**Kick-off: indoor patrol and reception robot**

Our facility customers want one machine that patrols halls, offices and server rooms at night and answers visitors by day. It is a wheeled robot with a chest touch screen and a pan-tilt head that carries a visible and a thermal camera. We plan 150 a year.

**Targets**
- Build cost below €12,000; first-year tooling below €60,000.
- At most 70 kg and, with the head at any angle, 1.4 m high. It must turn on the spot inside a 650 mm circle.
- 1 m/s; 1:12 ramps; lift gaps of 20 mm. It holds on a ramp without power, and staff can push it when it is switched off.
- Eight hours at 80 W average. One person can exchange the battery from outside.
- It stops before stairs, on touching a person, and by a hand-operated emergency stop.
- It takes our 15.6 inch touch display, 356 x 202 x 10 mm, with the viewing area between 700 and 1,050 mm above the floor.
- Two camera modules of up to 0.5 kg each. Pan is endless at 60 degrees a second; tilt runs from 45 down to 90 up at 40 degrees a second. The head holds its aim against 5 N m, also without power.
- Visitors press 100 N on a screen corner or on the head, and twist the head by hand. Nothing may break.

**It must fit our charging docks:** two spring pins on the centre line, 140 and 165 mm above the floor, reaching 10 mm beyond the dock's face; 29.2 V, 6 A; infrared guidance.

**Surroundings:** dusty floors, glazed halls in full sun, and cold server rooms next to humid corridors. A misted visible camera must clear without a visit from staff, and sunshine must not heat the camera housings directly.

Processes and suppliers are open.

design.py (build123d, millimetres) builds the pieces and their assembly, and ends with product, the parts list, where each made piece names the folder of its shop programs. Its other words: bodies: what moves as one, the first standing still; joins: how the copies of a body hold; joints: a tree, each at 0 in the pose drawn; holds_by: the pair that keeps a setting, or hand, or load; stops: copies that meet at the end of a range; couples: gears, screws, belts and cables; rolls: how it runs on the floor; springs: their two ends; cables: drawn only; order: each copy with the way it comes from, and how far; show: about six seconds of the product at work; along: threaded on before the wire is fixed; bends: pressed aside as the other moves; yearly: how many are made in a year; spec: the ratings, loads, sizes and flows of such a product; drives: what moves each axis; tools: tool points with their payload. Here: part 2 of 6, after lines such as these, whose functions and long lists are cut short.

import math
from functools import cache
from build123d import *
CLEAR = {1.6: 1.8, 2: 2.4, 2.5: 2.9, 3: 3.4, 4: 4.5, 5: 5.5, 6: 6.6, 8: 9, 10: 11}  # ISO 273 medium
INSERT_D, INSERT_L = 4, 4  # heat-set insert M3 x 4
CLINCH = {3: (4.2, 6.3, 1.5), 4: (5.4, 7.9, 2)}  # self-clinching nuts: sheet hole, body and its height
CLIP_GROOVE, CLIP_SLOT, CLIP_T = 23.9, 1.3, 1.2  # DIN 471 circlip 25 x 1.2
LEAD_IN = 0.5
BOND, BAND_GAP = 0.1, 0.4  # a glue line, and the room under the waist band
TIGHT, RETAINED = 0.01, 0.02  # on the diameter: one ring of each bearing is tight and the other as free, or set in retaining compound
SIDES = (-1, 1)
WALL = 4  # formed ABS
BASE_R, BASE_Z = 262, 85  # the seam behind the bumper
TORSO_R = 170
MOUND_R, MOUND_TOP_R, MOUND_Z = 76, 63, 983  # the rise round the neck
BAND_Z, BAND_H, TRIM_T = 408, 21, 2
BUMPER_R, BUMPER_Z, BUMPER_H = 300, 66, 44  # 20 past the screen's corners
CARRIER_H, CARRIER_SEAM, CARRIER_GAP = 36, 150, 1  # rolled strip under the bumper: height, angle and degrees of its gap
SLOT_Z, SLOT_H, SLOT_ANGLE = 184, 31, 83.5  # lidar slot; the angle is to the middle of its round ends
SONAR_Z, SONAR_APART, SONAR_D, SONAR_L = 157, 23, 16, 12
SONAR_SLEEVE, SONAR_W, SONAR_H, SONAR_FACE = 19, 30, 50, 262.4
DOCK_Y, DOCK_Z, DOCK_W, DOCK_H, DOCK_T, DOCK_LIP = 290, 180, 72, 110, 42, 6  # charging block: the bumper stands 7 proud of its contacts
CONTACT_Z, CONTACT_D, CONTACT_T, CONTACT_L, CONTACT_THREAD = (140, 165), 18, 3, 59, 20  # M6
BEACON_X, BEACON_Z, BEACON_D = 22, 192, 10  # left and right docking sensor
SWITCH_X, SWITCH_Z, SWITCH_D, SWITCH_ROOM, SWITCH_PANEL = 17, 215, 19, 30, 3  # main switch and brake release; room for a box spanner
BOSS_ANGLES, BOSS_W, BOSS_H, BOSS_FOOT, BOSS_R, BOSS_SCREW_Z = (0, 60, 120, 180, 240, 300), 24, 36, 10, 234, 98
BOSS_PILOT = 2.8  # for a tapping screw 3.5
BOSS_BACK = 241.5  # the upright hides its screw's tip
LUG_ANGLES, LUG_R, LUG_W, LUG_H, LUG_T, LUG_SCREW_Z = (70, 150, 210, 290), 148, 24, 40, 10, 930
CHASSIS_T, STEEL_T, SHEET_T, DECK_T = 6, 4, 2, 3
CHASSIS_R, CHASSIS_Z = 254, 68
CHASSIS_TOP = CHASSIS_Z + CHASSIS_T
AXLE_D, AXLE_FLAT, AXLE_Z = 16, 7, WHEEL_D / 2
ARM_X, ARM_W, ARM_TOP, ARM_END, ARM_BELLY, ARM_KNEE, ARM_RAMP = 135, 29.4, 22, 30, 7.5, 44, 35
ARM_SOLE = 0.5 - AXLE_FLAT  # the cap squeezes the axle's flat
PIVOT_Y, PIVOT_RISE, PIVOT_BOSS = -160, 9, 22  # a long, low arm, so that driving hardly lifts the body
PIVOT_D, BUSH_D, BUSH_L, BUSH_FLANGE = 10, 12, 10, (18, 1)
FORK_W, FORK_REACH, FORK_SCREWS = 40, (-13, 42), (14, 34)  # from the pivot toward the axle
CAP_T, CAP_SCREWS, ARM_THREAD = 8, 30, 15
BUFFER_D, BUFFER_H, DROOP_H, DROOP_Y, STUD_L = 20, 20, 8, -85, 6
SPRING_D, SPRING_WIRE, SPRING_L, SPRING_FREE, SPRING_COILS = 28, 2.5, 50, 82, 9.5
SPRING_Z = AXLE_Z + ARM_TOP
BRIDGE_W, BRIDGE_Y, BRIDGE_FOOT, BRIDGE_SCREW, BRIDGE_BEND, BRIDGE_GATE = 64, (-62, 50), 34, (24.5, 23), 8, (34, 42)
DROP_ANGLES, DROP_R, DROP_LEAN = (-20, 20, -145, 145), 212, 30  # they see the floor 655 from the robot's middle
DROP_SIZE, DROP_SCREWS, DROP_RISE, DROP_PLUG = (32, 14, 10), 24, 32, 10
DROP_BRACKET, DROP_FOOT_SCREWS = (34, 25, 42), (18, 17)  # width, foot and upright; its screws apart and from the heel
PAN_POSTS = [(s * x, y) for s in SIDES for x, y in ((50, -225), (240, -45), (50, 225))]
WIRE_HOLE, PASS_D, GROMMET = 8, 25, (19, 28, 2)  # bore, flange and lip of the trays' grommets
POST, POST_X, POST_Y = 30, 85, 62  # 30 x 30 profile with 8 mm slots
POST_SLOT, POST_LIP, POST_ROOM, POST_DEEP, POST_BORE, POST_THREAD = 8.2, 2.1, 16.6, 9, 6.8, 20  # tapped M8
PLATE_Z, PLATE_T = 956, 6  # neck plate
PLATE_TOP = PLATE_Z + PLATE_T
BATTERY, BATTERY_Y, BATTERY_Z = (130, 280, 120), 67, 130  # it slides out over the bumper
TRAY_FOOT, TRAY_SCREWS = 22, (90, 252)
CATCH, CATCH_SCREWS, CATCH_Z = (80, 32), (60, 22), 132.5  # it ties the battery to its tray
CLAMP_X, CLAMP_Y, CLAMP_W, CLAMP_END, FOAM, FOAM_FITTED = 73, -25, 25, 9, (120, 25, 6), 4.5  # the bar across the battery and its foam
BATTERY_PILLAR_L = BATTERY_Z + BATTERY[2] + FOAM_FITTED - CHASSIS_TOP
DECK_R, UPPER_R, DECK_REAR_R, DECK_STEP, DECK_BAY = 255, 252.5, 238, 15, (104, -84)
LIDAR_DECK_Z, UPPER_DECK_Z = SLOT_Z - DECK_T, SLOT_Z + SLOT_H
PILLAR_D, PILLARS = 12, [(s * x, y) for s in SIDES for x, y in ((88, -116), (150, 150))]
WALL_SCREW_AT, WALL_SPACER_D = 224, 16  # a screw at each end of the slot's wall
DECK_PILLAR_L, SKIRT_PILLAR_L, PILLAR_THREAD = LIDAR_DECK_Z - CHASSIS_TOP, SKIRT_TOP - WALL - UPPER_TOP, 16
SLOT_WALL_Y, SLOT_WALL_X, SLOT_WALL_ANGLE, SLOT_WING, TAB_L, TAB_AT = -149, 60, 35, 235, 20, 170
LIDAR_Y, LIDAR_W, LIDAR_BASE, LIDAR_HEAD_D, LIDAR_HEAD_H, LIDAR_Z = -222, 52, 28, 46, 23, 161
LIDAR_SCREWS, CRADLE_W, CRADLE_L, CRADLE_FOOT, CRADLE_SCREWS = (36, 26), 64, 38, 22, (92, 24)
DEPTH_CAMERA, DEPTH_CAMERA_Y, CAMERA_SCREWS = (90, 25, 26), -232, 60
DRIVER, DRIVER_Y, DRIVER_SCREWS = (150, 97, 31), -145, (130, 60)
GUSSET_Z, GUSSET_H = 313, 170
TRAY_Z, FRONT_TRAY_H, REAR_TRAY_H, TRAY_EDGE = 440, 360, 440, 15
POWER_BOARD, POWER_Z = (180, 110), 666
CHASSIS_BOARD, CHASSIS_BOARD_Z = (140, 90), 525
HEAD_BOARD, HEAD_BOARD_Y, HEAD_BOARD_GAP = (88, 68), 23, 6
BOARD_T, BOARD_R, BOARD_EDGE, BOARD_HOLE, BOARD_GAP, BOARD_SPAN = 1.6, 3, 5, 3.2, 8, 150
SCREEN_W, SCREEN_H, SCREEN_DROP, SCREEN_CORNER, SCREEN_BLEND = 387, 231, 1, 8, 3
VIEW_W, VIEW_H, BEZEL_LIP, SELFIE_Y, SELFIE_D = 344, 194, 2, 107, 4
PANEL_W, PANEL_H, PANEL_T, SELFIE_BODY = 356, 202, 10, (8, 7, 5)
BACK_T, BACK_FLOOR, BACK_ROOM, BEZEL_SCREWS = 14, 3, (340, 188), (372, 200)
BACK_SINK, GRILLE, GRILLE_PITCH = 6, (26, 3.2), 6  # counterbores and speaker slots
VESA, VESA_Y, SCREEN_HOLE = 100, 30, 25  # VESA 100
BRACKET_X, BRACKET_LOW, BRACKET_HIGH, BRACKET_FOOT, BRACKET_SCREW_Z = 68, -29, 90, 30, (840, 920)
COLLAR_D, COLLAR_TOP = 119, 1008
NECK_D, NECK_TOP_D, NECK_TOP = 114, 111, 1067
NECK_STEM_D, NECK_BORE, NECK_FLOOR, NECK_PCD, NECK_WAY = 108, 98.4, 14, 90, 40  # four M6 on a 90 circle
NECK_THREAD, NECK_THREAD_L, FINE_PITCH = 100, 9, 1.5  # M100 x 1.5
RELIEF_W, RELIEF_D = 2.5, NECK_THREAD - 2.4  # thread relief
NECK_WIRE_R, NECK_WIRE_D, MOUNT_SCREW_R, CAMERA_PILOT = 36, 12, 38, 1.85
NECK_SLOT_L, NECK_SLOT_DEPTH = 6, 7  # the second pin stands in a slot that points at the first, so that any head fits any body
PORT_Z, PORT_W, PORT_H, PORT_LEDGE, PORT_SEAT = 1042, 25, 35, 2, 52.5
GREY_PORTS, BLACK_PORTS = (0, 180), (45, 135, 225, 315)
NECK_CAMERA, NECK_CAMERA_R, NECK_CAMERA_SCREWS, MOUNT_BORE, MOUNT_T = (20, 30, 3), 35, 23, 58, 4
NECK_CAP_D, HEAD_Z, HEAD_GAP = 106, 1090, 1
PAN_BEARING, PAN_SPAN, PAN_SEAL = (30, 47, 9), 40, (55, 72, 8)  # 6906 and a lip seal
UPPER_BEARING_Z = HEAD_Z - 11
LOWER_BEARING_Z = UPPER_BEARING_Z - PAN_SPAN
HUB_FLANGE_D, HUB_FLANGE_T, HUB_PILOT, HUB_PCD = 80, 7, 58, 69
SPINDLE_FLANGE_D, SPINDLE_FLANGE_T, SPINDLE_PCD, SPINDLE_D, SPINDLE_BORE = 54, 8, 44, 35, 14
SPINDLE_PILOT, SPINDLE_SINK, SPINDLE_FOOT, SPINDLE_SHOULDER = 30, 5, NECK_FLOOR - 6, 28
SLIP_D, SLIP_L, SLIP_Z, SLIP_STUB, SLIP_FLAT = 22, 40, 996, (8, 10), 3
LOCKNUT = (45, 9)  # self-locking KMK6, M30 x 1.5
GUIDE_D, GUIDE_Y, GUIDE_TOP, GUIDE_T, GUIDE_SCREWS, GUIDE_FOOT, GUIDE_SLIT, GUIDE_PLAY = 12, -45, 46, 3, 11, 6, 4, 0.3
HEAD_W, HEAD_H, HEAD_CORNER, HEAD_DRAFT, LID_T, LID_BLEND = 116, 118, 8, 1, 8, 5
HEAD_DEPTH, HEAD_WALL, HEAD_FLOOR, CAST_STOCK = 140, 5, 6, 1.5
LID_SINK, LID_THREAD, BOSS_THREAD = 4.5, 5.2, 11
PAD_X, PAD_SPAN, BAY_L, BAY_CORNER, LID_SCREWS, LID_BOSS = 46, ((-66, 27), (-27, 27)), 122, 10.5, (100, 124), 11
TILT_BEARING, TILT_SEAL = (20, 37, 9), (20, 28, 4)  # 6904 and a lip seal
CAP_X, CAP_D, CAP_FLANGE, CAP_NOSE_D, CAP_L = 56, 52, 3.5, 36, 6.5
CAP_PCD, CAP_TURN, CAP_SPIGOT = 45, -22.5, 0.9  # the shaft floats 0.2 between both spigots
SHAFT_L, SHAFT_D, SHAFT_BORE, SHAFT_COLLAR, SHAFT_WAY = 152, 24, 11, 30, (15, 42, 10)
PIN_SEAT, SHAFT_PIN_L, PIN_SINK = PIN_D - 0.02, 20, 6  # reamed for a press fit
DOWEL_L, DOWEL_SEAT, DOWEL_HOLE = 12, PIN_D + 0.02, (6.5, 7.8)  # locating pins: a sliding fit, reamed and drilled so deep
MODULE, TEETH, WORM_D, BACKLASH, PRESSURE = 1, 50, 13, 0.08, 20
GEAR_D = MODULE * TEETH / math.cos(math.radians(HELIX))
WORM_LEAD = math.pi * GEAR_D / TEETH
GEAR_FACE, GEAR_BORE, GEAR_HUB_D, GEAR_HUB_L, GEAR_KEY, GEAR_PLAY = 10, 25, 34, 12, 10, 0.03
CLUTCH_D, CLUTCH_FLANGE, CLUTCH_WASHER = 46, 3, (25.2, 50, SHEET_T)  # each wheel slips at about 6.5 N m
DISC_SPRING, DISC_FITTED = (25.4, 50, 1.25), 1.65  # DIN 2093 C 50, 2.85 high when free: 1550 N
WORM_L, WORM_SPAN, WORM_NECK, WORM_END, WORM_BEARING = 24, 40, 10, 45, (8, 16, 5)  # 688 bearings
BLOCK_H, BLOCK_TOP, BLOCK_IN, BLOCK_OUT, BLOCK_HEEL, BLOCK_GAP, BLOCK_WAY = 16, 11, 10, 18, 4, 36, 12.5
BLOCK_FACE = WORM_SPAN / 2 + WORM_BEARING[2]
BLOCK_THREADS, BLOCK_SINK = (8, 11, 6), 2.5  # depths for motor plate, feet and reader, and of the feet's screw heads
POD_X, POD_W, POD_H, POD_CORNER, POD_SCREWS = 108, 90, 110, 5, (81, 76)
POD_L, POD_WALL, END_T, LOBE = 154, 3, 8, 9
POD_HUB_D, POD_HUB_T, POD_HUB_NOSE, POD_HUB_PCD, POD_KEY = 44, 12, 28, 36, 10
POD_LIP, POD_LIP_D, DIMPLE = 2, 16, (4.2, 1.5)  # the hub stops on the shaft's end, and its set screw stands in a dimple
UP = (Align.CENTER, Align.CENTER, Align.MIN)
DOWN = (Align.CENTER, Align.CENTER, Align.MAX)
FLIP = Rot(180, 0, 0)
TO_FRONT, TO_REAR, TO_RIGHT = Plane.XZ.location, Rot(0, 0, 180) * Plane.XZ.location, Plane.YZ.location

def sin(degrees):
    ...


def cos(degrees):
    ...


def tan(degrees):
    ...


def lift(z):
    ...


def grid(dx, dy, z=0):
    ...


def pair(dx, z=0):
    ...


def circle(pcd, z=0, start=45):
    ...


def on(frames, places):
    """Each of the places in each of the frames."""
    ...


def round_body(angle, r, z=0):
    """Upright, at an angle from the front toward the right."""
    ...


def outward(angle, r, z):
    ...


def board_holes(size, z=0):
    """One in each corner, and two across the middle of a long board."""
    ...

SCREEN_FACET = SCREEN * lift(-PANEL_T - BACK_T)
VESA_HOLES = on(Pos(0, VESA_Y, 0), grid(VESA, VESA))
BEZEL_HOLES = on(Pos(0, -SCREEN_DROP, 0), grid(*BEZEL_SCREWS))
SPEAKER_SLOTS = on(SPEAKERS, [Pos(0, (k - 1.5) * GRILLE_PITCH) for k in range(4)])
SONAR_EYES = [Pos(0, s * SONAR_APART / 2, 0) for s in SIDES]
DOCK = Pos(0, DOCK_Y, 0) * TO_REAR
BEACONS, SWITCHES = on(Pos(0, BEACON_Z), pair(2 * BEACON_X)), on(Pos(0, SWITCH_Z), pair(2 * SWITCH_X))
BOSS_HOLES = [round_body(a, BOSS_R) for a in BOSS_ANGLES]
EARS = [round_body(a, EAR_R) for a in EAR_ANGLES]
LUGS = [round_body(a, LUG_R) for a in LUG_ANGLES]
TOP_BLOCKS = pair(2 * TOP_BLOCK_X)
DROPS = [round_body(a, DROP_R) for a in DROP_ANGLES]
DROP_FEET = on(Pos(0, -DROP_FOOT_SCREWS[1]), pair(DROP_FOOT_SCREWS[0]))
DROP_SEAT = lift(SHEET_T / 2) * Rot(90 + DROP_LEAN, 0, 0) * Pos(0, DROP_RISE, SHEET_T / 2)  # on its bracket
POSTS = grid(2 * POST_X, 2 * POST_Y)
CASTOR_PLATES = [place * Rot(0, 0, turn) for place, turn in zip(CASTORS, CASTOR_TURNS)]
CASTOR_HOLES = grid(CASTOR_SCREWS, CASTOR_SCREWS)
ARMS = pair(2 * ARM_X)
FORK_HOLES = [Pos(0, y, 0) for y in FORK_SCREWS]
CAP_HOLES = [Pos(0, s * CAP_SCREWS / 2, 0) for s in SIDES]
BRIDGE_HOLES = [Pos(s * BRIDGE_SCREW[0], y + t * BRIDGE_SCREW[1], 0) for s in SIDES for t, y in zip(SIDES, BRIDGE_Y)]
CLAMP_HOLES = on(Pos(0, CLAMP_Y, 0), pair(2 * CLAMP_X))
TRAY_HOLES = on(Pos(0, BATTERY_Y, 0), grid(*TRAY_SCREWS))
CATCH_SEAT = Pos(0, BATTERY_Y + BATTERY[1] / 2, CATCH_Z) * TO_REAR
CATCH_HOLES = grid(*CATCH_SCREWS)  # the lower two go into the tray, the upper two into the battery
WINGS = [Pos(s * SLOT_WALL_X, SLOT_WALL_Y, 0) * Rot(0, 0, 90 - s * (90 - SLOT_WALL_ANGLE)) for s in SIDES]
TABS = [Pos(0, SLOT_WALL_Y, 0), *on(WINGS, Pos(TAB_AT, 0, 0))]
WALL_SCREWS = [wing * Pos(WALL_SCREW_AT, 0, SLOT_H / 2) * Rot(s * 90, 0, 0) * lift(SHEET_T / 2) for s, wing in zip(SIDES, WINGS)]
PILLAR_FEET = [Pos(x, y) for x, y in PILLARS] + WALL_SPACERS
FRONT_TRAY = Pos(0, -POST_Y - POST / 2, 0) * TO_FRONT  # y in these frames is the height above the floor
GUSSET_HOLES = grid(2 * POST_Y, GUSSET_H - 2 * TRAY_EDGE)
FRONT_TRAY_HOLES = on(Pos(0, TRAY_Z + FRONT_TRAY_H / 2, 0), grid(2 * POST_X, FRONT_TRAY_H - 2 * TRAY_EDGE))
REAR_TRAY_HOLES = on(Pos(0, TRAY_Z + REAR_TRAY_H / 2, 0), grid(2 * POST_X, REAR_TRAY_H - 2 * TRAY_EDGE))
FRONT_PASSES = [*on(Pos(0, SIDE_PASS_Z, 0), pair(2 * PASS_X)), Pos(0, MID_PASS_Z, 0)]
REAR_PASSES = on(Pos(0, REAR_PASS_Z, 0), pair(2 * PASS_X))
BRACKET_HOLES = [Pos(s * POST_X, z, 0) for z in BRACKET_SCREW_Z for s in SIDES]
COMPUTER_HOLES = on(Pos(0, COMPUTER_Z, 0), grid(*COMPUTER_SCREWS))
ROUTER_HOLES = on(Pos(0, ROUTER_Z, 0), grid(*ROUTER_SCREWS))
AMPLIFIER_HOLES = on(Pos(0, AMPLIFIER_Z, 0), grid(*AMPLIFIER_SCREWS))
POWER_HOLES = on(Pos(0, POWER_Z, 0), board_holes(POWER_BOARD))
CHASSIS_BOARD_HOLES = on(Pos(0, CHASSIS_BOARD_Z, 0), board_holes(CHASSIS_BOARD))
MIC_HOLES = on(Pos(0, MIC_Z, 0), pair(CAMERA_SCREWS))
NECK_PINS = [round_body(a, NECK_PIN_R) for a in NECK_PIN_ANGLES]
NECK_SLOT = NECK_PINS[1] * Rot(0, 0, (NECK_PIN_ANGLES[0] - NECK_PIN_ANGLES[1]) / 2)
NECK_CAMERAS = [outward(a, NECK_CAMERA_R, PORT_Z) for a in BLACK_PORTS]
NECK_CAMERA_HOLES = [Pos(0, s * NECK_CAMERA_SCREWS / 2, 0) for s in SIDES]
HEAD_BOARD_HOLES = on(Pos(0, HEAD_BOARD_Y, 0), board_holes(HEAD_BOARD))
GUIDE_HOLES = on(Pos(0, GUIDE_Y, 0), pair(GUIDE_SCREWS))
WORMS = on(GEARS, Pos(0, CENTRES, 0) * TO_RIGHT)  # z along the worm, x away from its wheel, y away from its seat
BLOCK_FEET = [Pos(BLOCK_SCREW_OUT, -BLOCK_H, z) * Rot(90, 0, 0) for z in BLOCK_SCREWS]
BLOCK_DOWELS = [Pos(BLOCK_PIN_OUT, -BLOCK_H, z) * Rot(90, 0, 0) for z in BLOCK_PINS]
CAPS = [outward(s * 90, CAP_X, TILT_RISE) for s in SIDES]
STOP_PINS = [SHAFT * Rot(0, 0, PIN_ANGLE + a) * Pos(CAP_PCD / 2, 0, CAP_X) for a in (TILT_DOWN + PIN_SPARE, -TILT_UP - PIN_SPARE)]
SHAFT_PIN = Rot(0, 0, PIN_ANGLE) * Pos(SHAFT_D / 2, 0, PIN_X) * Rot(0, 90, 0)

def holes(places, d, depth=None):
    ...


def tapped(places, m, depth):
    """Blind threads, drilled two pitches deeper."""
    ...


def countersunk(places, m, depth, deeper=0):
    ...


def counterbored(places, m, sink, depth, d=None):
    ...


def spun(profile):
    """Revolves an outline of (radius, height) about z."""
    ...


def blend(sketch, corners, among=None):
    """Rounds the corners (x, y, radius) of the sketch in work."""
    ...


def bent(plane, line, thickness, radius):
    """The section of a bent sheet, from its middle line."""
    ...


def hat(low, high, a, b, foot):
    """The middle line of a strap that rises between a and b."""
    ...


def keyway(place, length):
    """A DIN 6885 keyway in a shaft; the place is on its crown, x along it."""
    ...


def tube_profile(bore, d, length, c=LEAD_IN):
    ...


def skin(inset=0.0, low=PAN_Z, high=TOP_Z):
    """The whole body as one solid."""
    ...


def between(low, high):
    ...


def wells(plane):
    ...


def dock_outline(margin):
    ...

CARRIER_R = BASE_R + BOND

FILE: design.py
def make_bumper_carrier():
    with BuildPart() as carrier:
        with BuildSketch(Plane.XZ.rotated((0, 0, CARRIER_SEAM - 90 + CARRIER_GAP / 2))):
            with Locations((CARRIER_R + SHEET_T / 2, BUMPER_Z + BUMPER_H / 2)):
                Rectangle(SHEET_T, CARRIER_H)
        revolve(axis=Axis.Z, revolution_arc=360 - CARRIER_GAP)
        holes([outward(a, CARRIER_R, BOSS_SCREW_Z) for a in BOSS_ANGLES], CLEAR[4], 2 * SHEET_T)
    return carrier.part


def make_shell_boss():
    """Bonded in the base shell and screwed to the chassis; it stands at the front, in the robot's frame."""
    with BuildPart() as boss:
        with Locations(Pos(0, -BOSS_R + BOSS_FOOT, CHASSIS_TOP)):
            Box(BOSS_W, 21 + BOSS_FOOT, BOSS_FOOT, align=(Align.CENTER, Align.MAX, Align.MIN))
        with BuildSketch(Plane.YZ):
            back, top = -BOSS_BACK, CHASSIS_TOP + BOSS_H
            Polygon((back, CHASSIS_TOP), (back, top), (-BASE_R, top), (-BASE_R, BASE_Z + 7), (-CHASSIS_R - 1, BASE_Z),
                    (-CHASSIS_R - 1, CHASSIS_TOP), align=None)
        extrude(amount=BOSS_W / 2, both=True)
        add(skin(WALL + BOND), mode=Mode.INTERSECT)
        holes([round_body(0, BOSS_R, CHASSIS_TOP)], CLEAR[5])
        holes([outward(0, BASE_R, BOSS_SCREW_Z)], BOSS_PILOT, 24)
    return boss.part


LUG_INSERT = outward(0, TORSO_R - WALL - BOND - LUG_R, LUG_SCREW_Z - PLATE_Z + LUG_T)


def make_torso_lug():
    """Screwed under an arm of the neck plate. The front two are bonded in their half; the rear half is screwed to the others from outside."""
    with BuildPart() as lug:
        Box(LUG_W, 2 * LUG_T, LUG_T, align=UP)
        with Locations((0, -LUG_T, LUG_T)):
            Box(LUG_W, 20, LUG_H, align=(Align.CENTER, Align.MAX, Align.MAX))
        with Locations((0, LUG_R, 0)):
            Cylinder(TORSO_R - WALL - BOND, 4 * LUG_H, mode=Mode.INTERSECT)
        holes([Pos()], CLEAR[5])
        holes([LUG_INSERT], INSERT_D, LUG_T)
    return lug.part


def make_sonar_holder():
    with BuildPart() as holder:
        with BuildSketch():
            SlotOverall(SONAR_H, SONAR_W, rotation=90)
        extrude(amount=-WALL)
        add(outward(0, SONAR_FACE, SONAR_Z).inverse() * skin(-BOND), mode=Mode.SUBTRACT)
        with Locations(*SONAR_EYES):
            Cylinder(SONAR_SLEEVE / 2 - 0.15, SONAR_L, align=DOWN)
        holes(SONAR_EYES, SONAR_D + 0.2)
    return holder.part


def make_charging_block():
    """Its lip is bonded inside the battery door."""
    with BuildPart() as block:
        extrude(dock_outline(DOCK_LIP), -DOCK_T)
        add(DOCK.inverse() * skin(), mode=Mode.INTERSECT)
        extrude(dock_outline(0), -DOCK_T)
        between(-DOCK_T, 0)
        holes([Pos(0, z) for z in CONTACT_Z], CLEAR[6])
        holes(BEACONS, BEACON_D + 0.2)
        holes(SWITCHES, SWITCH_D + 0.3)
        with Locations(*on(lift(-SWITCH_PANEL), SWITCHES)):
            Cylinder(SWITCH_ROOM / 2, DOCK_T, align=DOWN, mode=Mode.SUBTRACT)
    return block.part


CONTACT_PROFILE = [(0, -CONTACT_L), (2.3, -CONTACT_L), (3, 0.7 - CONTACT_L), (3, 0), (CONTACT_D / 2, 0), (CONTACT_D / 2, CONTACT_T - 1),
                   (CONTACT_D / 2 - 1, CONTACT_T), (0, CONTACT_T)]


def make_charging_contact():
    with BuildPart() as contact:
        spun(CONTACT_PROFILE)
    return contact.part


# ---------------------------------------------------------------- chassis and suspension
CHASSIS_THREADS = {6: on(ARMS, [*BRIDGE_HOLES, Pos(0, DROOP_Y)]), 4: [Pos(x, y) for x, y in PAN_POSTS],
                   5: BOSS_HOLES + on(CASTOR_PLATES, CASTOR_HOLES) + on(ARMS, on(Pos(0, PIVOT_Y), FORK_HOLES))}


def make_chassis_plate():
    with BuildPart() as plate:
        Cylinder(CHASSIS_R, CHASSIS_T, align=UP)
        extrude(wells(Plane.XY), CHASSIS_T, mode=Mode.SUBTRACT)
        holes(POSTS, CLEAR[8])
        holes(PILLAR_FEET + CLAMP_HOLES, CLEAR[5])
        holes(TRAY_HOLES, CLEAR[4])
        for m, places in CHASSIS_THREADS.items():
            holes(places, m)
    return plate.part


PIVOT_H = AXLE_Z + PIVOT_RISE - CHASSIS_TOP


def make_pivot_bracket():
    x, top = (FORK_W - STEEL_T) / 2, PIVOT_H + PIVOT_BOSS / 2
    with BuildPart() as bracket:
        section = bent(Plane.XZ.offset(-FORK_REACH[0]), [(-x, top), (-x, STEEL_T / 2), (x, STEEL_T / 2), (x, top)], STEEL_T, STEEL_T)
        extrude(section, FORK_REACH[1] - FORK_REACH[0], dir=(0, 1, 0))
        fillet(bracket.edges().filter_by(Axis.X).group_by(Axis.Z)[-1], 10)
        holes([lift(PIVOT_H) * TO_RIGHT], PIVOT_D + 0.1)
        countersunk(on(lift(STEEL_T), FORK_HOLES), 5, STEEL_T)
    return bracket.part


def make_spring_bridge():
    """Its front leg stands astride the arm."""
    top = SPRING_Z + SPRING_L - CHASSIS_TOP
    with BuildPart() as bridge:
        extrude(bent(Plane.YZ, hat(CHASSIS_T / 2, top + CHASSIS_T / 2, *BRIDGE_Y, BRIDGE_FOOT), CHASSIS_T, BRIDGE_BEND), BRIDGE_W / 2, both=True)
        with BuildSketch(Plane.XZ):
            RectangleRounded(BRIDGE_GATE[0], 2 * BRIDGE_GATE[1], 4)
        extrude(amount=BRIDGE_FOOT - BRIDGE_Y[0], mode=Mode.SUBTRACT)
        holes(BRIDGE_HOLES, CLEAR[6])
        holes([Pos()], 6)
    return bridge.part


def make_swing_arm():
    """The origin is on the wheel's axle."""
    with BuildPart() as arm:
        with BuildSketch(Plane.YZ) as side:
            nose, chin = PIVOT_Y - PIVOT_BOSS / 2, PIVOT_RISE - PIVOT_BOSS / 2
            Polygon((ARM_END, ARM_SOLE), (ARM_END, ARM_TOP), (nose, ARM_TOP), (nose, chin), (PIVOT_Y + PIVOT_BOSS / 2, chin), (PIVOT_Y + ARM_RAMP, ARM_BELLY),
                    (-ARM_KNEE, ARM_BELLY), (-ARM_END, ARM_SOLE), align=None)
            blend(side, [(nose, ARM_TOP, 11), (nose, chin, 11), (PIVOT_Y + ARM_RAMP, ARM_BELLY, 20), (-ARM_KNEE, ARM_BELLY, 8), (ARM_END, ARM_TOP, 6)])
            with Locations((0, -AXLE_D)):
                SlotCenterToCenter(2 * AXLE_D, AXLE_D + 0.04, rotation=90, mode=Mode.SUBTRACT)
        extrude(amount=ARM_W / 2, both=True)
        for s in SIDES:
            with Locations(Pos(0, PIVOT_Y, PIVOT_RISE) * outward(s * 90, ARM_W / 2, 0)):
                CounterSinkHole(BUSH_D / 2, BUSH_D / 2 + LEAD_IN, ARM_W, counter_sink_angle=90)
        tapped(on(lift(ARM_SOLE), on(CAP_HOLES, FLIP)), 6, ARM_THREAD)
        tapped([lift(ARM_TOP)], 6, STUD_L + 2)
    return arm.part


def make_axle_cap():
    with BuildPart() as cap:
        with BuildSketch():
            RectangleRounded(ARM_W, 2 * ARM_END, 4)
        extrude(amount=CAP_T)
        holes(CAP_HOLES, CLEAR[6])
    return cap.part


def make_wheel_spring():
    with BuildPart() as spring:
        Cylinder(SPRING_D / 2, SPRING_L, align=UP)
        holes([Pos()], SPRING_D - 2 * SPRING_WIRE)
    return spring.part


def make_battery_tray():
    """A bench that lifts the battery to its door; its feet are turned in."""
    y, low, top = (BATTERY[1] - SHEET_T) / 2, CHASSIS_TOP + SHEET_T / 2, BATTERY_Z - SHEET_T / 2
    half = [(y - TRAY_FOOT, low), (y, low), (y, top)]
    with BuildPart() as tray:
        line = [(BATTERY_Y + s * v, z) for s in SIDES for v, z in half[::-s]]
        extrude(bent(Plane.YZ, line, SHEET_T, SHEET_T), BATTERY[0] / 2, both=True)
        holes(on(lift(CHASSIS_TOP), TRAY_HOLES) + on(CATCH_SEAT, CATCH_HOLES[:2]), CLINCH[4][0], 2 * SHEET_T)
    return tray.part


def make_battery_catch():
    with BuildPart() as catch:
        with BuildSketch():
            RectangleRounded(*CATCH, 5)
        extrude(amount=STEEL_T)
        holes(CATCH_HOLES, CLEAR[4])
    return catch.part


def make_battery_bar():
    with BuildPart() as bar:
        with BuildSketch():
            with Locations((0, CLAMP_Y)):
                RectangleRounded(2 * (CLAMP_X + CLAMP_END), CLAMP_W, 5)
        extrude(amount=STEEL_T)
        holes(CLAMP_HOLES, CLEAR[5])
    return bar.part


# ---------------------------------------------------------------- frame
POST_L = PLATE_Z - CHASSIS_TOP


def make_post():
    face, floor = POST / 2, POST / 2 - POST_DEEP
    slot = [(POST_SLOT / 2, face + 1), (POST_SLOT / 2, face - POST_LIP), (POST_ROOM / 2, face - POST_LIP), (POST_ROOM / 2, POST_ROOM / 2 + 2),
            (floor - 2, floor)]
    with BuildPart() as post:
        with BuildSketch():
            RectangleRounded(POST, POST, 2)
            with PolarLocations(0, 4):
                Polygon(*slot[::-1], *[(-x, y) for x, y in slot], align=None, mode=Mode.SUBTRACT)
            Circle(POST_BORE / 2, mode=Mode.SUBTRACT)
        extrude(amount=POST_L)
        holes([Pos(), lift(POST_L)], 8, POST_THREAD)
    return post.part


def pillar(length):
    with BuildPart() as rod:
        Cylinder(PILLAR_D / 2, length, align=UP)
        tapped([FLIP, lift(length)], 5, PILLAR_THREAD)
    return rod.part


def make_deck_pillar():
    return pillar(DECK_PILLAR_L)


def make_skirt_pillar():
    return pillar(SKIRT_PILLAR_L)


def make_battery_pillar():
    return pillar(BATTERY_PILLAR_L)


def make_deck_spacer():
    with BuildPart() as spacer:
        Cylinder(PILLAR_D / 2, SLOT_H, align=UP)
        holes([Pos()], PILLAR_D / 2)
    return spacer.part


WALL_THREAD = outward(0, WALL_SPACER_D / 2, SLOT_H / 2)


def make_wall_spacer():
    with BuildPart() as spacer:
        Cylinder(WALL_SPACER_D / 2, SLOT_H, align=UP)
        holes([Pos()], PILLAR_D / 2)
        holes([WALL_THREAD], 3, WALL_SPACER_D / 2)
    return spacer.part


def deck(radius):
    """What both decks have: the bay for battery and posts, and the holes for pillars and slot wall."""
    with BuildSketch() as shape:
        Circle(radius)
        with Locations((0, DECK_STEP)):
            Rectangle(2 * BASE_R, 2 * BASE_R, align=(Align.CENTER, Align.MAX), mode=Mode.INTERSECT)
        Circle(DECK_REAR_R)
        with Locations((0, DECK_BAY[1] + BASE_R)):
            RectangleRounded(2 * DECK_BAY[0], 2 * BASE_R, 5, mode=Mode.SUBTRACT)
        with Locations(*PILLAR_FEET):
            Circle(CLEAR[5] / 2, mode=Mode.SUBTRACT)
        with Locations(*TABS):
            Rectangle(TAB_L + 0.4, SHEET_T + 0.3, mode=Mode.SUBTRACT)
    return shape.sketch


def make_lidar_deck():
    with BuildPart() as plate:
        extrude(deck(DECK_R), DECK_T)
        with Locations((0, LIDAR_Y - LIDAR_W / 2, 0)):
            Box(LIDAR_W + 1, 2 * LIDAR_W + 1, 4 * DECK_T, mode=Mode.SUBTRACT)
        countersunk(on(Pos(0, LIDAR_Y), grid(*CRADLE_SCREWS, DECK_T)), 3, DECK_T)
    return plate.part


def make_upper_deck():
    with BuildPart() as plate:
        extrude(deck(UPPER_R), DECK_T)
        holes(EARS, CLEAR[5])
        countersunk(on(Pos(0, DEPTH_CAMERA_Y), on(pair(CAMERA_SCREWS), FLIP)), 3, DECK_T)
        countersunk(on(Pos(0, DRIVER_Y), on(grid(*DRIVER_SCREWS), FLIP)), 3, DECK_T)
        countersunk(on(on(DROPS, DROP_FEET), FLIP), 3, DECK_T)
    return plate.part


def make_slot_wall():
    ends = [(w * Pos(SLOT_WING, 0)).position for w in WINGS]
    line = [(ends[0].X, ends[0].Y), (-SLOT_WALL_X, SLOT_WALL_Y), (SLOT_WALL_X, SLOT_WALL_Y), (ends[1].X, ends[1].Y)]
    with BuildPart() as wall:
        extrude(bent(Plane.XY, line, SHEET_T, SHEET_T), SLOT_H - 0.1, dir=(0, 0, 1))
        with Locations(*on(TABS, lift(SLOT_H / 2))):
            Box(TAB_L, SHEET_T, SLOT_H + 2 * DECK_T - 1)
        holes(WALL_SCREWS, CLEAR[3], 2 * SHEET_T)
    return wall.part


def make_drop_bracket():
    """It leans outward over its foot, so that its sensor looks down at the floor ahead."""
    width, foot, upright = DROP_BRACKET
    line = [(-foot, SHEET_T / 2), (0, SHEET_T / 2), (-upright * sin(DROP_LEAN), SHEET_T / 2 + upright * cos(DROP_LEAN))]
    with BuildPart() as bracket:
        extrude(bent(Plane.YZ, line, SHEET_T, SHEET_T), width / 2, both=True)
        holes(DROP_FEET, CLINCH[3][0], 2 * SHEET_T)
        holes(on(DROP_SEAT, pair(DROP_SCREWS)), CLEAR[3], 2 * SHEET_T)
        holes([DROP_SEAT], DROP_PLUG, 2 * SHEET_T)
    return bracket.part


def make_lidar_cradle():
    with BuildPart() as cradle:
        line = hat(LIDAR_DECK_Z - LIDAR_Z - SHEET_T / 2, -SHEET_T / 2, -CRADLE_W / 2, CRADLE_W / 2, CRADLE_FOOT)
        extrude(bent(Plane.XZ, line, SHEET_T, SHEET_T), CRADLE_L / 2, both=True)
        holes(grid(*LIDAR_SCREWS), CLEAR[3])
        holes(grid(*CRADLE_SCREWS), CLINCH[3][0])
    return cradle.part


def make_gusset():
    with BuildPart() as gusset:
        with BuildSketch():
            RectangleRounded(2 * POST_Y + POST, GUSSET_H, 6)
            RectangleRounded(2 * POST_Y - 2 * POST, GUSSET_H / 2, 20, mode=Mode.SUBTRACT)
        extrude(amount=DECK_T)
        holes(GUSSET_HOLES, CLEAR[5])
    return gusset.part


def tray(height):
    with BuildSketch() as shape:
        with Locations((0, TRAY_Z + height / 2)):
            RectangleRounded(2 * POST_X + POST, height, 6)
    return shape.sketch


def make_front_tray():
    with BuildPart() as plate:
        extrude(tray(FRONT_TRAY_H), DECK_T)
        holes(FRONT_PASSES, PASS_D)
        holes(FRONT_TRAY_HOLES, CLEAR[5])
        holes(AMPLIFIER_HOLES + MIC_HOLES, CLEAR[3])
        holes(CHASSIS_BOARD_HOLES, 3)
    return plate.part


def make_rear_tray():
    with BuildPart() as plate:
        extrude(tray(REAR_TRAY_H), DECK_T)
        holes(REAR_PASSES, PASS_D)
        holes(REAR_TRAY_HOLES, CLEAR[5])
        holes(COMPUTER_HOLES, CLEAR[4])
        holes(ROUTER_HOLES, CLEAR[3])
        holes(POWER_HOLES, 3)
    return plate.part


def make_neck_plate():
    with BuildPart() as plate:
        with BuildSketch():
            RectangleRounded(2 * POST_X + POST + 6, 2 * POST_Y + POST + 6, 8)
            for angle in LUG_ANGLES:
                with Locations(round_body(angle, LUG_R + LUG_T - 0.5)):
                    RectangleRounded(LUG_W, LUG_R, 4, align=(Align.CENTER, Align.MIN))
            Circle(NECK_WAY / 2, mode=Mode.SUBTRACT)
            SlotCenterPoint((0, NECK_WIRE_R / 2), (0, NECK_WIRE_R), NECK_WIRE_D + 2, mode=Mode.SUBTRACT)  # the USB plugs pass the middle
        extrude(amount=PLATE_T)
        holes(NECK_PINS, PIN_SEAT)
        holes(POSTS, CLEAR[8])
        holes(circle(NECK_PCD), CLEAR[6])
        holes(LUGS, 5)
        holes(TOP_BLOCKS, CLEAR[4])
    return plate.part


BRACKET = SCREEN_FACET * lift(-WALL)


def make_screen_bracket():
    """A hat of sheet steel: its web lies behind the screen, its feet on the front posts. Built in the robot's frame."""
    t, turn, x = SHEET_T, 2 * SHEET_T, BRACKET_X - SHEET_T / 2
    web = Plane(BRACKET * Pos(0, BRACKET_LOW, 0) * Rot(90, 0, 0))
    low, high = [(BRACKET * Pos(0, y, -turn - t)).position for y in (BRACKET_LOW, BRACKET_HIGH)]
    heel = -POST_Y - POST / 2
    with BuildPart() as bracket:
        extrude(bent(web, [(0, -t / 2), (x, -t / 2), (x, -turn - t)], t, t), BRACKET_HIGH - BRACKET_LOW, dir=-web.z_dir)
        with BuildSketch(Plane.YZ.offset(x)):
            Polygon((low.Y, low.Z), (heel - turn - t, low.Z), (heel - turn - t, high.Z), (high.Y, high.Z), align=None)
        extrude(amount=t / 2, both=True)
        foot = bent(Plane.XY.offset(low.Z), [(x, heel - turn - t), (x, heel - t / 2), (x + BRACKET_FOOT, heel - t / 2)], t, t)
        extrude(foot, high.Z - low.Z, dir=(0, 0, 1))
        mirror(about=Plane.YZ)
        holes(on(BRACKET, VESA_HOLES), CLINCH[4][0], 2 * t)
        holes([BRACKET * Pos(0, VESA_Y)], SCREEN_HOLE, 2 * t)
        holes(on(FRONT_TRAY, BRACKET_HOLES), CLEAR[5], 2 * t)
    return bracket.part


def board(size):
    with BuildPart() as pcb:
        with BuildSketch():
            RectangleRounded(*size, BOARD_R)
        extrude(amount=BOARD_T)
        holes(board_holes(size), BOARD_HOLE)
    return pcb.part


def make_power_board():
    return board(POWER_BOARD)


def make_chassis_board():
    return board(CHASSIS_BOARD)


def make_head_board():
    return board(HEAD_BOARD)

# ---------------------------------------------------------------- screen
def screen_outline(plane):
    with BuildSketch(plane) as shape:
        with Locations((0, -SCREEN_DROP)):
            RectangleRounded(SCREEN_W, SCREEN_H, SCREEN_CORNER)
    return shape.sketch


def make_screen_bezel():
    with BuildPart() as bezel:
        extrude(screen_outline(Plane.XY.offset(-PANEL_T)), PANEL_T + BEZEL_LIP)
        fillet(bezel.faces().sort_by(Axis.Z)[-1].edges(), SCREEN_BLEND)
        with BuildSketch():
            RectangleRounded(VIEW_W + 1, VIEW_H + 1, 1.6)
        extrude(amount=BEZEL_LIP, mode=Mode.SUBTRACT)
        with BuildSketch():
            RectangleRounded(PANEL_W + 0.6, PANEL_H + 0.6, 3.3)
            with Locations((0, SELFIE_Y - 3.5)):
                RectangleRounded(2 * SELFIE_BODY[0], SELFIE_BODY[1] + 8, 3.3)
        extrude(amount=-PANEL_T, mode=Mode.SUBTRACT)
        holes([Pos(0, SELFIE_Y)], SELFIE_D)
        holes(on(lift(-PANEL_T), BEZEL_HOLES), INSERT_D, INSERT_L + 2)
    return bezel.part


def make_screen_back():
    """z = 0 is its outer face."""
    with BuildPart() as back:
        extrude(screen_outline(Plane.XY), BACK_T)
        fillet(back.faces().sort_by(Axis.Z)[0].edges(), SCREEN_BLEND)
        with BuildSketch(Plane.XY.offset(BACK_FLOOR)):
            RectangleRounded(*BACK_ROOM, 10)
            with Locations((0, BACK_ROOM[1] / 2)):
                RectangleRounded(2 * SELFIE_BODY[0], 2 * (SELFIE_Y + 3) - BACK_ROOM[1], 6)
        extrude(amount=BACK_T, mode=Mode.SUBTRACT)
        with BuildSketch():
            with Locations(*SPEAKER_SLOTS):
                SlotOverall(*GRILLE)
        extrude(amount=BACK_FLOOR, mode=Mode.SUBTRACT)
        holes(VESA_HOLES, CLEAR[4])
        holes([Pos(0, VESA_Y)], SCREEN_HOLE)
        counterbored(on(BEZEL_HOLES, FLIP), 3, BACK_SINK, BACK_T)
    return back.part


# ---------------------------------------------------------------- neck; z = 0 of its housing and spindle is the top of the neck plate
C = LEAD_IN
STEM_H, NECK_H = COLLAR_TOP - PLATE_TOP, NECK_TOP - PLATE_TOP
COLLAR_PROFILE = tube_profile(NECK_STEM_D + 0.2, COLLAR_D, COLLAR_TOP - MOUND_Z, 1)
NECK_PROFILE = [
    (SPINDLE_PILOT / 2 + C, 0), (NECK_STEM_D / 2 - 1, 0), (NECK_STEM_D / 2, 1), (NECK_STEM_D / 2, STEM_H), (NECK_D / 2, STEM_H),
    (NECK_TOP_D / 2, NECK_H - 1), (NECK_TOP_D / 2 - 1, NECK_H), (NECK_THREAD / 2 + C, NECK_H), (NECK_THREAD / 2, NECK_H - C),
    (NECK_THREAD / 2, NECK_H - NECK_THREAD_L - 1), (NECK_BORE / 2, NECK_H - NECK_THREAD_L - 1), (NECK_BORE / 2, NECK_FLOOR),
    (SPINDLE_PILOT / 2 + C, NECK_FLOOR), (SPINDLE_PILOT / 2, NECK_FLOOR - C), (SPINDLE_PILOT / 2, C),
]
MOUNT_HOLES = pair(2 * MOUNT_SCREW_R)


def make_collar():
    with BuildPart() as collar:
        spun(COLLAR_PROFILE)
    return collar.part


def make_neck_housing():
    with BuildPart() as neck:
        spun(NECK_PROFILE)
        for angle in GREY_PORTS + BLACK_PORTS:
            with BuildSketch(Plane(outward(angle, PORT_SEAT, PORT_Z - PLATE_TOP))):
                SlotOverall(PORT_H, PORT_W, rotation=90)
            extrude(amount=10, mode=Mode.SUBTRACT)
            with BuildSketch(Plane(outward(angle, PORT_SEAT, PORT_Z - PLATE_TOP))):
                SlotOverall(PORT_H - 2 * PORT_LEDGE, PORT_W - 2 * PORT_LEDGE, rotation=90)
            extrude(amount=-8, mode=Mode.SUBTRACT)
        holes(circle(NECK_PCD), 6, NECK_FLOOR + 1)
        holes(MOUNT_HOLES, 3, NECK_FLOOR + 1)
        holes([Pos(0, NECK_WIRE_R)], NECK_WIRE_D, NECK_FLOOR + 1)
        holes(NECK_PINS[:1], DOWEL_SEAT, NECK_FLOOR + 1)
        with BuildSketch(Plane(NECK_SLOT)):
            SlotOverall(NECK_SLOT_L, DOWEL_SEAT)
        extrude(amount=NECK_SLOT_DEPTH, mode=Mode.SUBTRACT)
        counterbored(on(circle(SPINDLE_PCD), FLIP), 4, SPINDLE_SINK, NECK_FLOOR + 1)
    return neck.part


def make_neck_window():
    with BuildPart() as window:
        with BuildSketch():
            SlotOverall(PORT_H - 0.4, PORT_W - 0.4, rotation=90)
        extrude(amount=TRIM_T)
    return window.part


CAP_H = HEAD_Z - HEAD_GAP - NECK_TOP
SEAL_Z = HEAD_Z - HUB_FLANGE_T - 2 - PAN_SEAL[2]
NECK_CAP_PROFILE = [
    (PAN_SEAL[0] / 2 + 3, -NECK_THREAD_L), (NECK_THREAD / 2 - 1, -NECK_THREAD_L), (NECK_THREAD / 2, 1 - NECK_THREAD_L), (NECK_THREAD / 2, -RELIEF_W),
    (RELIEF_D / 2, -RELIEF_W), (RELIEF_D / 2, 0), (NECK_TOP_D / 2 - 1, 0), (NECK_TOP_D / 2 - 1, 1), (NECK_CAP_D / 2, 3), (NECK_CAP_D / 2, CAP_H - C),
    (NECK_CAP_D / 2 - C, CAP_H), (HUB_FLANGE_D / 2 + 2, CAP_H), (HUB_FLANGE_D / 2 + 2, SEAL_Z + PAN_SEAL[2] + C - NECK_TOP),
    (PAN_SEAL[1] / 2 + C, SEAL_Z + PAN_SEAL[2] + C - NECK_TOP), (PAN_SEAL[1] / 2, SEAL_Z + PAN_SEAL[2] - C - NECK_TOP),
    (PAN_SEAL[1] / 2, SEAL_Z - NECK_TOP), (PAN_SEAL[0] / 2 + 3, SEAL_Z - NECK_TOP),
]


def make_neck_cap():
    with BuildPart() as cap:
        spun(NECK_CAP_PROFILE)
    return cap.part


def make_camera_mount():
    """A ring on the neck's floor, open at the cable way, with an upright for each camera."""
    floor = PLATE_TOP + NECK_FLOOR
    with BuildPart() as mount:
        Cylinder(NECK_BORE / 2 - 3, MOUNT_T, align=UP)
        with Locations(*[round_body(a, NECK_CAMERA_R) for a in BLACK_PORTS]):
            Box(NECK_CAMERA[0], 8, PORT_Z + NECK_CAMERA[1] / 2 - floor, align=(Align.CENTER, Align.MIN, Align.MIN))
        holes([Pos()], MOUNT_BORE)
        holes(MOUNT_HOLES, CLEAR[3])
        Box(NECK_WIRE_D, NECK_BORE, MOUNT_T, align=(Align.CENTER, Align.MIN, Align.MIN), mode=Mode.SUBTRACT)
        holes(on(lift(-floor), on(NECK_CAMERAS, NECK_CAMERA_HOLES)), CAMERA_PILOT, 10)
    return mount.part


def neck_z(z):
    return z - PLATE_TOP


PAN_GEAR_Z = HEAD_Z + HEAD_FLOOR + BLOCK_H
GEAR_TOP, GEAR_FOOT = GEAR_FACE / 2 + GEAR_HUB_L, -GEAR_FACE / 2 - CLUTCH_WASHER[2] - DISC_FITTED  # circlip and shoulder, from a wheel's middle
SEAT = (GEAR_BORE - GEAR_PLAY) / 2
NUT_Z = UPPER_BEARING_Z + PAN_BEARING[2]
SPINDLE_TOP = neck_z(PAN_GEAR_Z + GEAR_TOP + 3)
SPINDLE_THREAD = (neck_z(NUT_Z - 1), neck_z(NUT_Z + LOCKNUT[1] + 2))  # M30 x 1.5
PAN_JOURNAL = (PAN_BEARING[0] - TIGHT) / 2  # the inner rings slide, so that the locknut takes up the play
SPINDLE_PROFILE = [
    (SLIP_D / 2 + C, SPINDLE_FOOT), (SPINDLE_PILOT / 2 - C, SPINDLE_FOOT), (SPINDLE_PILOT / 2 - 0.02, SPINDLE_FOOT + C), (SPINDLE_PILOT / 2 - 0.02, NECK_FLOOR),
    (SPINDLE_FLANGE_D / 2 - C, NECK_FLOOR), (SPINDLE_FLANGE_D / 2, NECK_FLOOR + C), (SPINDLE_FLANGE_D / 2, NECK_FLOOR + SPINDLE_FLANGE_T),
    (SPINDLE_D / 2, NECK_FLOOR + SPINDLE_FLANGE_T), (SPINDLE_D / 2, neck_z(LOWER_BEARING_Z)), (PAN_JOURNAL, neck_z(LOWER_BEARING_Z)),
    (PAN_JOURNAL, SPINDLE_THREAD[1] - 1), (SPINDLE_SHOULDER / 2, SPINDLE_THREAD[1]), (SPINDLE_SHOULDER / 2, neck_z(PAN_GEAR_Z + GEAR_FOOT)),
    (SEAT, neck_z(PAN_GEAR_Z + GEAR_FOOT)), (SEAT, neck_z(PAN_GEAR_Z + GEAR_TOP)), (CLIP_GROOVE / 2, neck_z(PAN_GEAR_Z + GEAR_TOP)),
    (CLIP_GROOVE / 2, neck_z(PAN_GEAR_Z + GEAR_TOP) + CLIP_SLOT), (SEAT, neck_z(PAN_GEAR_Z + GEAR_TOP) + CLIP_SLOT),
    (SEAT, SPINDLE_TOP - C), (GEAR_BORE / 2 - C, SPINDLE_TOP), (SPINDLE_BORE / 2, SPINDLE_TOP),
    (SPINDLE_BORE / 2, neck_z(SLIP_Z + SLIP_L)), (SLIP_D / 2, neck_z(SLIP_Z + SLIP_L)), (SLIP_D / 2, SPINDLE_FOOT + C),
]
GEAR_KEY_AT = Pos(GEAR_BORE / 2, 0, GEAR_TOP - GEAR_HUB_L / 2) * Rot(0, 90, 0)  # in a wheel's frame, under the clutch hub
SLIP_SCREW = outward(180, SPINDLE_D / 2, SLIP_Z + SLIP_L / 2)


def make_spindle():
    with BuildPart() as spindle:
        spun(SPINDLE_PROFILE)
        keyway(lift(neck_z(PAN_GEAR_Z)) * GEAR_KEY_AT, GEAR_KEY)
        holes(circle(SPINDLE_PCD, NECK_FLOOR), 4, SPINDLE_FLANGE_T + 1)
        holes([lift(-PLATE_TOP) * SLIP_SCREW], 3, 9)
    return spindle.part


HUB_FOOT, HUB_SEAT, HUB_RIB, HUB_BORE = LOWER_BEARING_Z - HEAD_Z, UPPER_BEARING_Z - HEAD_Z, PAN_BEARING[1] / 2 - 2, (PAN_BEARING[1] - TIGHT) / 2
HUB_PROFILE = [
    (PAN_BEARING[1] / 2 + C, HUB_FOOT), (PAN_SEAL[0] / 2 - 1, HUB_FOOT), (PAN_SEAL[0] / 2, HUB_FOOT + 3), (PAN_SEAL[0] / 2, -HUB_FLANGE_T),
    (HUB_FLANGE_D / 2, -HUB_FLANGE_T), (HUB_FLANGE_D / 2, 0), (HUB_PILOT / 2 - 0.02, 0), (HUB_PILOT / 2 - 0.02, 3 - C), (HUB_PILOT / 2 - C, 3),
    (LOCKNUT[0] / 2 + 3.5, 3), (LOCKNUT[0] / 2 + 3.5, HUB_SEAT + PAN_BEARING[2]), (PAN_BEARING[1] / 2 + C, HUB_SEAT + PAN_BEARING[2]),
    (HUB_BORE, HUB_SEAT + PAN_BEARING[2] - C), (HUB_BORE, HUB_SEAT), (HUB_RIB, HUB_SEAT), (HUB_RIB, HUB_FOOT + PAN_BEARING[2]),
    (HUB_BORE, HUB_FOOT + PAN_BEARING[2]), (HUB_BORE, HUB_FOOT + C),
]
HUB_HOLES = on(circle(HUB_PCD, -HUB_FLANGE_T, 0), FLIP)


def make_pan_hub():
    """z = 0 is the underside of the head housing."""
    with BuildPart() as hub:
        spun(HUB_PROFILE)
        countersunk(HUB_HOLES, 4, HUB_FLANGE_T + 1)
    return hub.part


def make_wire_guide():
    """It slips over the flat of the slip ring's rotor and turns it with the head.
    The leads, plugs and all, go up the spindle first and are laid into its slit."""
    with BuildPart() as guide:
        with BuildSketch(Plane.XY.offset(GUIDE_TOP)):
            with Locations((0, GUIDE_Y / 2)):
                SlotCenterToCenter(-GUIDE_Y, GUIDE_D + 2, rotation=90)
        extrude(amount=-GUIDE_T)
        with BuildSketch(Plane.XY.offset(GUIDE_TOP)):
            with Locations((0, GUIDE_Y)):
                SlotCenterToCenter(GUIDE_SCREWS, GUIDE_D + 2)
        extrude(amount=HEAD_FLOOR - GUIDE_TOP)
        length = HEAD_Z + GUIDE_TOP - SLIP_Z - SLIP_L - 2
        with Locations(lift(GUIDE_TOP)):
            Cylinder(GUIDE_D / 2, length, align=DOWN)
        with BuildSketch(Plane.XY.offset(GUIDE_TOP)):
            Circle((SLIP_STUB[0] + GUIDE_PLAY) / 2)
            Rectangle(GUIDE_D, GUIDE_SLIT, align=(Align.MIN, Align.CENTER))
            split(bisect_by=Plane.YZ.offset(-SLIP_FLAT - GUIDE_PLAY / 2))
        extrude(amount=-length, mode=Mode.SUBTRACT)
        counterbored(on(lift(GUIDE_TOP), GUIDE_HOLES), 3, GUIDE_TOP - HEAD_FLOOR - GUIDE_FOOT, GUIDE_TOP)
    return guide.part


# ---------------------------------------------------------------- head housing and drives
def head_blank():
    with BuildPart() as blank:
        with BuildSketch(Plane.XY.offset(HEAD_H + CAST_STOCK)):
            RectangleRounded(HEAD_W, HEAD_DEPTH, HEAD_CORNER)
        extrude(amount=-HEAD_H - 2 * CAST_STOCK, taper=HEAD_DRAFT)
        fillet(blank.faces().sort_by(Axis.Z)[0].edges(), 4)
    return blank.part


@cache
def head_casting():
    """The housing as it leaves the sand, with stock on rim, floor and side pads."""
    top, inside = HEAD_H + CAST_STOCK, (HEAD_W - 2 * HEAD_WALL, HEAD_DEPTH - 2 * HEAD_WALL)
    with BuildPart() as casting:
        add(head_blank())
        with BuildSketch(Plane.XY.offset(top)) as room:
            Rectangle(*inside)
            with Locations(*grid(*inside)):
                Rectangle(inside[0] - LID_SCREWS[0] + LID_BOSS, inside[1] - LID_SCREWS[1] + LID_BOSS, mode=Mode.SUBTRACT)
            for s, (y0, y1) in zip(SIDES, PAD_SPAN):
                x = PAD_X - CAST_STOCK
                with Locations((s * (x + 10), (y0 + y1) / 2)):
                    Rectangle(20, y1 - y0, mode=Mode.SUBTRACT)
            fillet(room.vertices(), 4)
        extrude(amount=HEAD_FLOOR + CAST_STOCK - top, taper=HEAD_DRAFT, mode=Mode.SUBTRACT)
    return casting.part


PAN_BLOCK_HOLES = on(WORMS[0], on(BLOCK_FEET, lift(HEAD_FLOOR)))
TILT_BLOCK_HOLES = on(WORMS[1], on(BLOCK_FEET, lift(CAP_X - PAD_X)))
PAN_PINS, TILT_PINS = [on(worm, on(BLOCK_DOWELS, lift(wall))) for worm, wall in zip(WORMS, (HEAD_FLOOR, CAP_X - PAD_X))]


def make_head_housing():
    with BuildPart() as housing:
        add(head_casting())
        between(0, HEAD_H)
        with BuildSketch(Plane.XY.offset(HEAD_FLOOR)):
            RectangleRounded(2 * PAD_X, BAY_L, BAY_CORNER)
        extrude(amount=HEAD_H, mode=Mode.SUBTRACT)
        with Locations(FLIP):
            CounterSinkHole(HUB_PILOT / 2, HUB_PILOT / 2 + LEAD_IN, HEAD_FLOOR + 1, counter_sink_angle=90)
        with Locations(*CAPS):
            Cylinder(CAP_D / 2 + 0.5, 5, align=UP, mode=Mode.SUBTRACT)
            CounterSinkHole((TILT_BEARING[1] + TIGHT) / 2, TILT_BEARING[1] / 2 + LEAD_IN, CAP_X - PAD_X + 1, counter_sink_angle=90)
        holes(on(CAPS, circle(CAP_PCD, 0, CAP_TURN)), 3, CAP_X - PAD_X + 1)
        holes(STOP_PINS, PIN_SEAT, CAP_X - PAD_X + 1)
        holes(circle(HUB_PCD, 0, 0), 4, HEAD_FLOOR + 1)
        holes(GUIDE_HOLES, 3, HEAD_FLOOR + 1)
        counterbored(PAN_BLOCK_HOLES, 4, BLOCK_SINK, HEAD_FLOOR + 1)
        counterbored(on(TILT_BLOCK_HOLES, lift(HEAD_W / 2 - CAP_X)), 4, BLOCK_SINK + HEAD_W / 2 - CAP_X, HEAD_W / 2 - PAD_X + 1)
        holes(PAN_PINS + TILT_PINS, PIN_SEAT, CAP_X - PAD_X + 1)
        tapped(grid(*LID_SCREWS, HEAD_H), 4, BOSS_THREAD)
    return housing.part


def make_head_cover():
    with BuildPart() as cover:
        with BuildSketch():
            RectangleRounded(HEAD_W, HEAD_DEPTH, HEAD_CORNER)
        extrude(amount=LID_T)
        fillet(cover.faces().sort_by(Axis.Z)[-1].edges(), LID_BLEND)
        counterbored(grid(*LID_SCREWS, LID_T), 4, LID_SINK, LID_T)
        tapped(on(HEAD_BOARD_HOLES, FLIP), 3, LID_THREAD)
    return cover.part


CAP_PROFILE = [
    (TILT_BEARING[1] / 2 - 2.5, -CAP_SPIGOT), (TILT_BEARING[1] / 2 - 0.3, -CAP_SPIGOT), (TILT_BEARING[1] / 2 - 0.02, 0.3 - CAP_SPIGOT),
    (TILT_BEARING[1] / 2 - 0.02, 0), (CAP_D / 2, 0),
    (CAP_D / 2, CAP_FLANGE), (CAP_NOSE_D / 2, CAP_FLANGE), (CAP_NOSE_D / 2, CAP_L - C), (CAP_NOSE_D / 2 - C, CAP_L), (TILT_SEAL[1] / 2 + C, CAP_L),
    (TILT_SEAL[1] / 2, CAP_L - C), (TILT_SEAL[1] / 2, CAP_L - TILT_SEAL[2]), (TILT_SEAL[0] / 2 + 2, CAP_L - TILT_SEAL[2]), (TILT_SEAL[0] / 2 + 2, 0),
    (TILT_BEARING[1] / 2 - 2.5, 0),
]
CAP_SCREWS_AT = circle(CAP_PCD, CAP_FLANGE, CAP_TURN)


def make_bearing_cap():
    with BuildPart() as cap:
        spun(CAP_PROFILE)
        countersunk(CAP_SCREWS_AT, 3, CAP_FLANGE + 0.5)
    return cap.part


TILT_GEAR_X = BLOCK_H - PAD_X
JOURNAL = TILT_BEARING[0] / 2
TILT_JOURNAL = [(JOURNAL + TIGHT / 2, PAD_X), (JOURNAL + TIGHT / 2, PAD_X + TILT_BEARING[2]), (JOURNAL, CAP_X), (JOURNAL, SHAFT_L / 2 - 1.5),
                (JOURNAL - C, SHAFT_L / 2)]
SHAFT_PROFILE = [
    (SHAFT_BORE / 2, -SHAFT_L / 2), *[(r, -z) for r, z in TILT_JOURNAL[::-1]], (SHAFT_D / 2, -PAD_X), (SHAFT_D / 2, 2 - PAD_X),
    (SHAFT_COLLAR / 2, 2 - PAD_X), (SHAFT_COLLAR / 2, TILT_GEAR_X + GEAR_FOOT), (SEAT, TILT_GEAR_X + GEAR_FOOT), (SEAT, TILT_GEAR_X + GEAR_TOP),
    (CLIP_GROOVE / 2, TILT_GEAR_X + GEAR_TOP), (CLIP_GROOVE / 2, TILT_GEAR_X + GEAR_TOP + CLIP_SLOT), (SEAT, TILT_GEAR_X + GEAR_TOP + CLIP_SLOT),
    (SEAT, TILT_GEAR_X + GEAR_TOP + 3.5), (SHAFT_D / 2, TILT_GEAR_X + GEAR_TOP + 4.5), (SHAFT_D / 2, PAD_X), *TILT_JOURNAL,
    (SHAFT_BORE / 2, SHAFT_L / 2),
]
POD_KEYS = [Pos(JOURNAL, 0, s * (SHAFT_L / 2 - POD_KEY / 2 - 2)) * Rot(0, 90, 0) for s in SIDES]
SHAFT_SLOT = Pos(SHAFT_D / 2, 0, SHAFT_WAY[0]) * Rot(0, 90, 0)
KEY_RUN = SHAFT_WAY[0] - TILT_GEAR_X - GEAR_TOP  # the wheel's keyway runs on into the cable slot, and its key slides in from there
TILT_KEY_AT = lift((GEAR_HUB_L - GEAR_KEY) / 2) * GEAR_KEY_AT  # against the circlip
TILT_KEYWAY = lift(TILT_GEAR_X + KEY_RUN / 2) * TILT_KEY_AT
POD_SCREW_Z = POD_WALL + (POD_HUB_T - POD_LIP) / 2
DIMPLES = [outward(90 - s * 90, JOURNAL, s * (POD_X - POD_W / 2 + POD_SCREW_Z)) for s in SIDES]


def make_cross_shaft():
    with BuildPart() as shaft:
        spun(SHAFT_PROFILE)
        keyway(TILT_KEYWAY, GEAR_KEY + KEY_RUN)
        for place in POD_KEYS:
            keyway(place, POD_KEY)
        with BuildSketch(Plane(SHAFT_SLOT)):
            SlotOverall(*SHAFT_WAY[1:])
        extrude(amount=-SHAFT_D / 2, mode=Mode.SUBTRACT)
        holes([SHAFT_PIN], PIN_SEAT, SHAFT_D / 2 - 3)
        holes(DIMPLES, *DIMPLE)
    return shaft.part


WORM_TIP, WORM_ROOT = WORM_D / 2 + MODULE, WORM_D / 2 - 1.25 * MODULE
WORM_CREST = WORM_L - 2 * WORM_TIP + WORM_NECK  # the thread's ends are chamfered at 45 degrees
WORM_JOURNAL = (WORM_BEARING[0] + TIGHT / 2) / 2  # k5
WORM_PROFILE = [
    (0, -BLOCK_FACE), (WORM_JOURNAL - C, -BLOCK_FACE), (WORM_JOURNAL, C - BLOCK_FACE), (WORM_JOURNAL, -WORM_SPAN / 2), (WORM_NECK / 2, -WORM_SPAN / 2),
    (WORM_NECK / 2, -WORM_L / 2), (WORM_TIP, -WORM_CREST / 2), (WORM_TIP, WORM_CREST / 2), (WORM_NECK / 2, WORM_L / 2), (WORM_NECK / 2, WORM_SPAN / 2),
    (WORM_JOURNAL, WORM_SPAN / 2), (WORM_JOURNAL, BLOCK_FACE), (WORM_JOURNAL - TIGHT, BLOCK_FACE + 1), (WORM_JOURNAL - TIGHT, WORM_END - C),
    (WORM_JOURNAL - C, WORM_END), (0, WORM_END),
]


def worm_gap(r):
    return WORM_LEAD / 2 + 2 * (r - WORM_D / 2) * tan(PRESSURE)


def make_worm():
    """One start, right-handed, hardened and polished, with ground journals; its lead angle of 4.4 degrees holds the head without a brake."""
    with BuildPart() as turn:
        with BuildLine():
            Helix(WORM_LEAD, WORM_LEAD, WORM_D / 2)
        with BuildSketch(Plane.XZ):
            Polygon(*[(r, s * worm_gap(r) / 2) for r, s in ((WORM_ROOT, -1), (WORM_TIP + 0.2, -1), (WORM_TIP + 0.2, 1), (WORM_ROOT, 1))], align=None)
        sweep(is_frenet=True)
    with BuildPart() as worm:
        spun(WORM_PROFILE)
        for k in range(-5, 6):
            with Locations(lift((k - 0.5) * WORM_LEAD)):
                add(turn.part, mode=Mode.SUBTRACT)
    return worm.part


GEAR_TIP = GEAR_D / 2 + MODULE
GEAR_PROFILE = [
    (GEAR_BORE / 2 + C, -GEAR_FACE / 2), (GEAR_TIP, -GEAR_FACE / 2), (GEAR_TIP, GEAR_FACE / 2), (GEAR_BORE / 2 + C, GEAR_FACE / 2),
    (GEAR_BORE / 2, GEAR_FACE / 2 - C), (GEAR_BORE / 2, C - GEAR_FACE / 2),
]
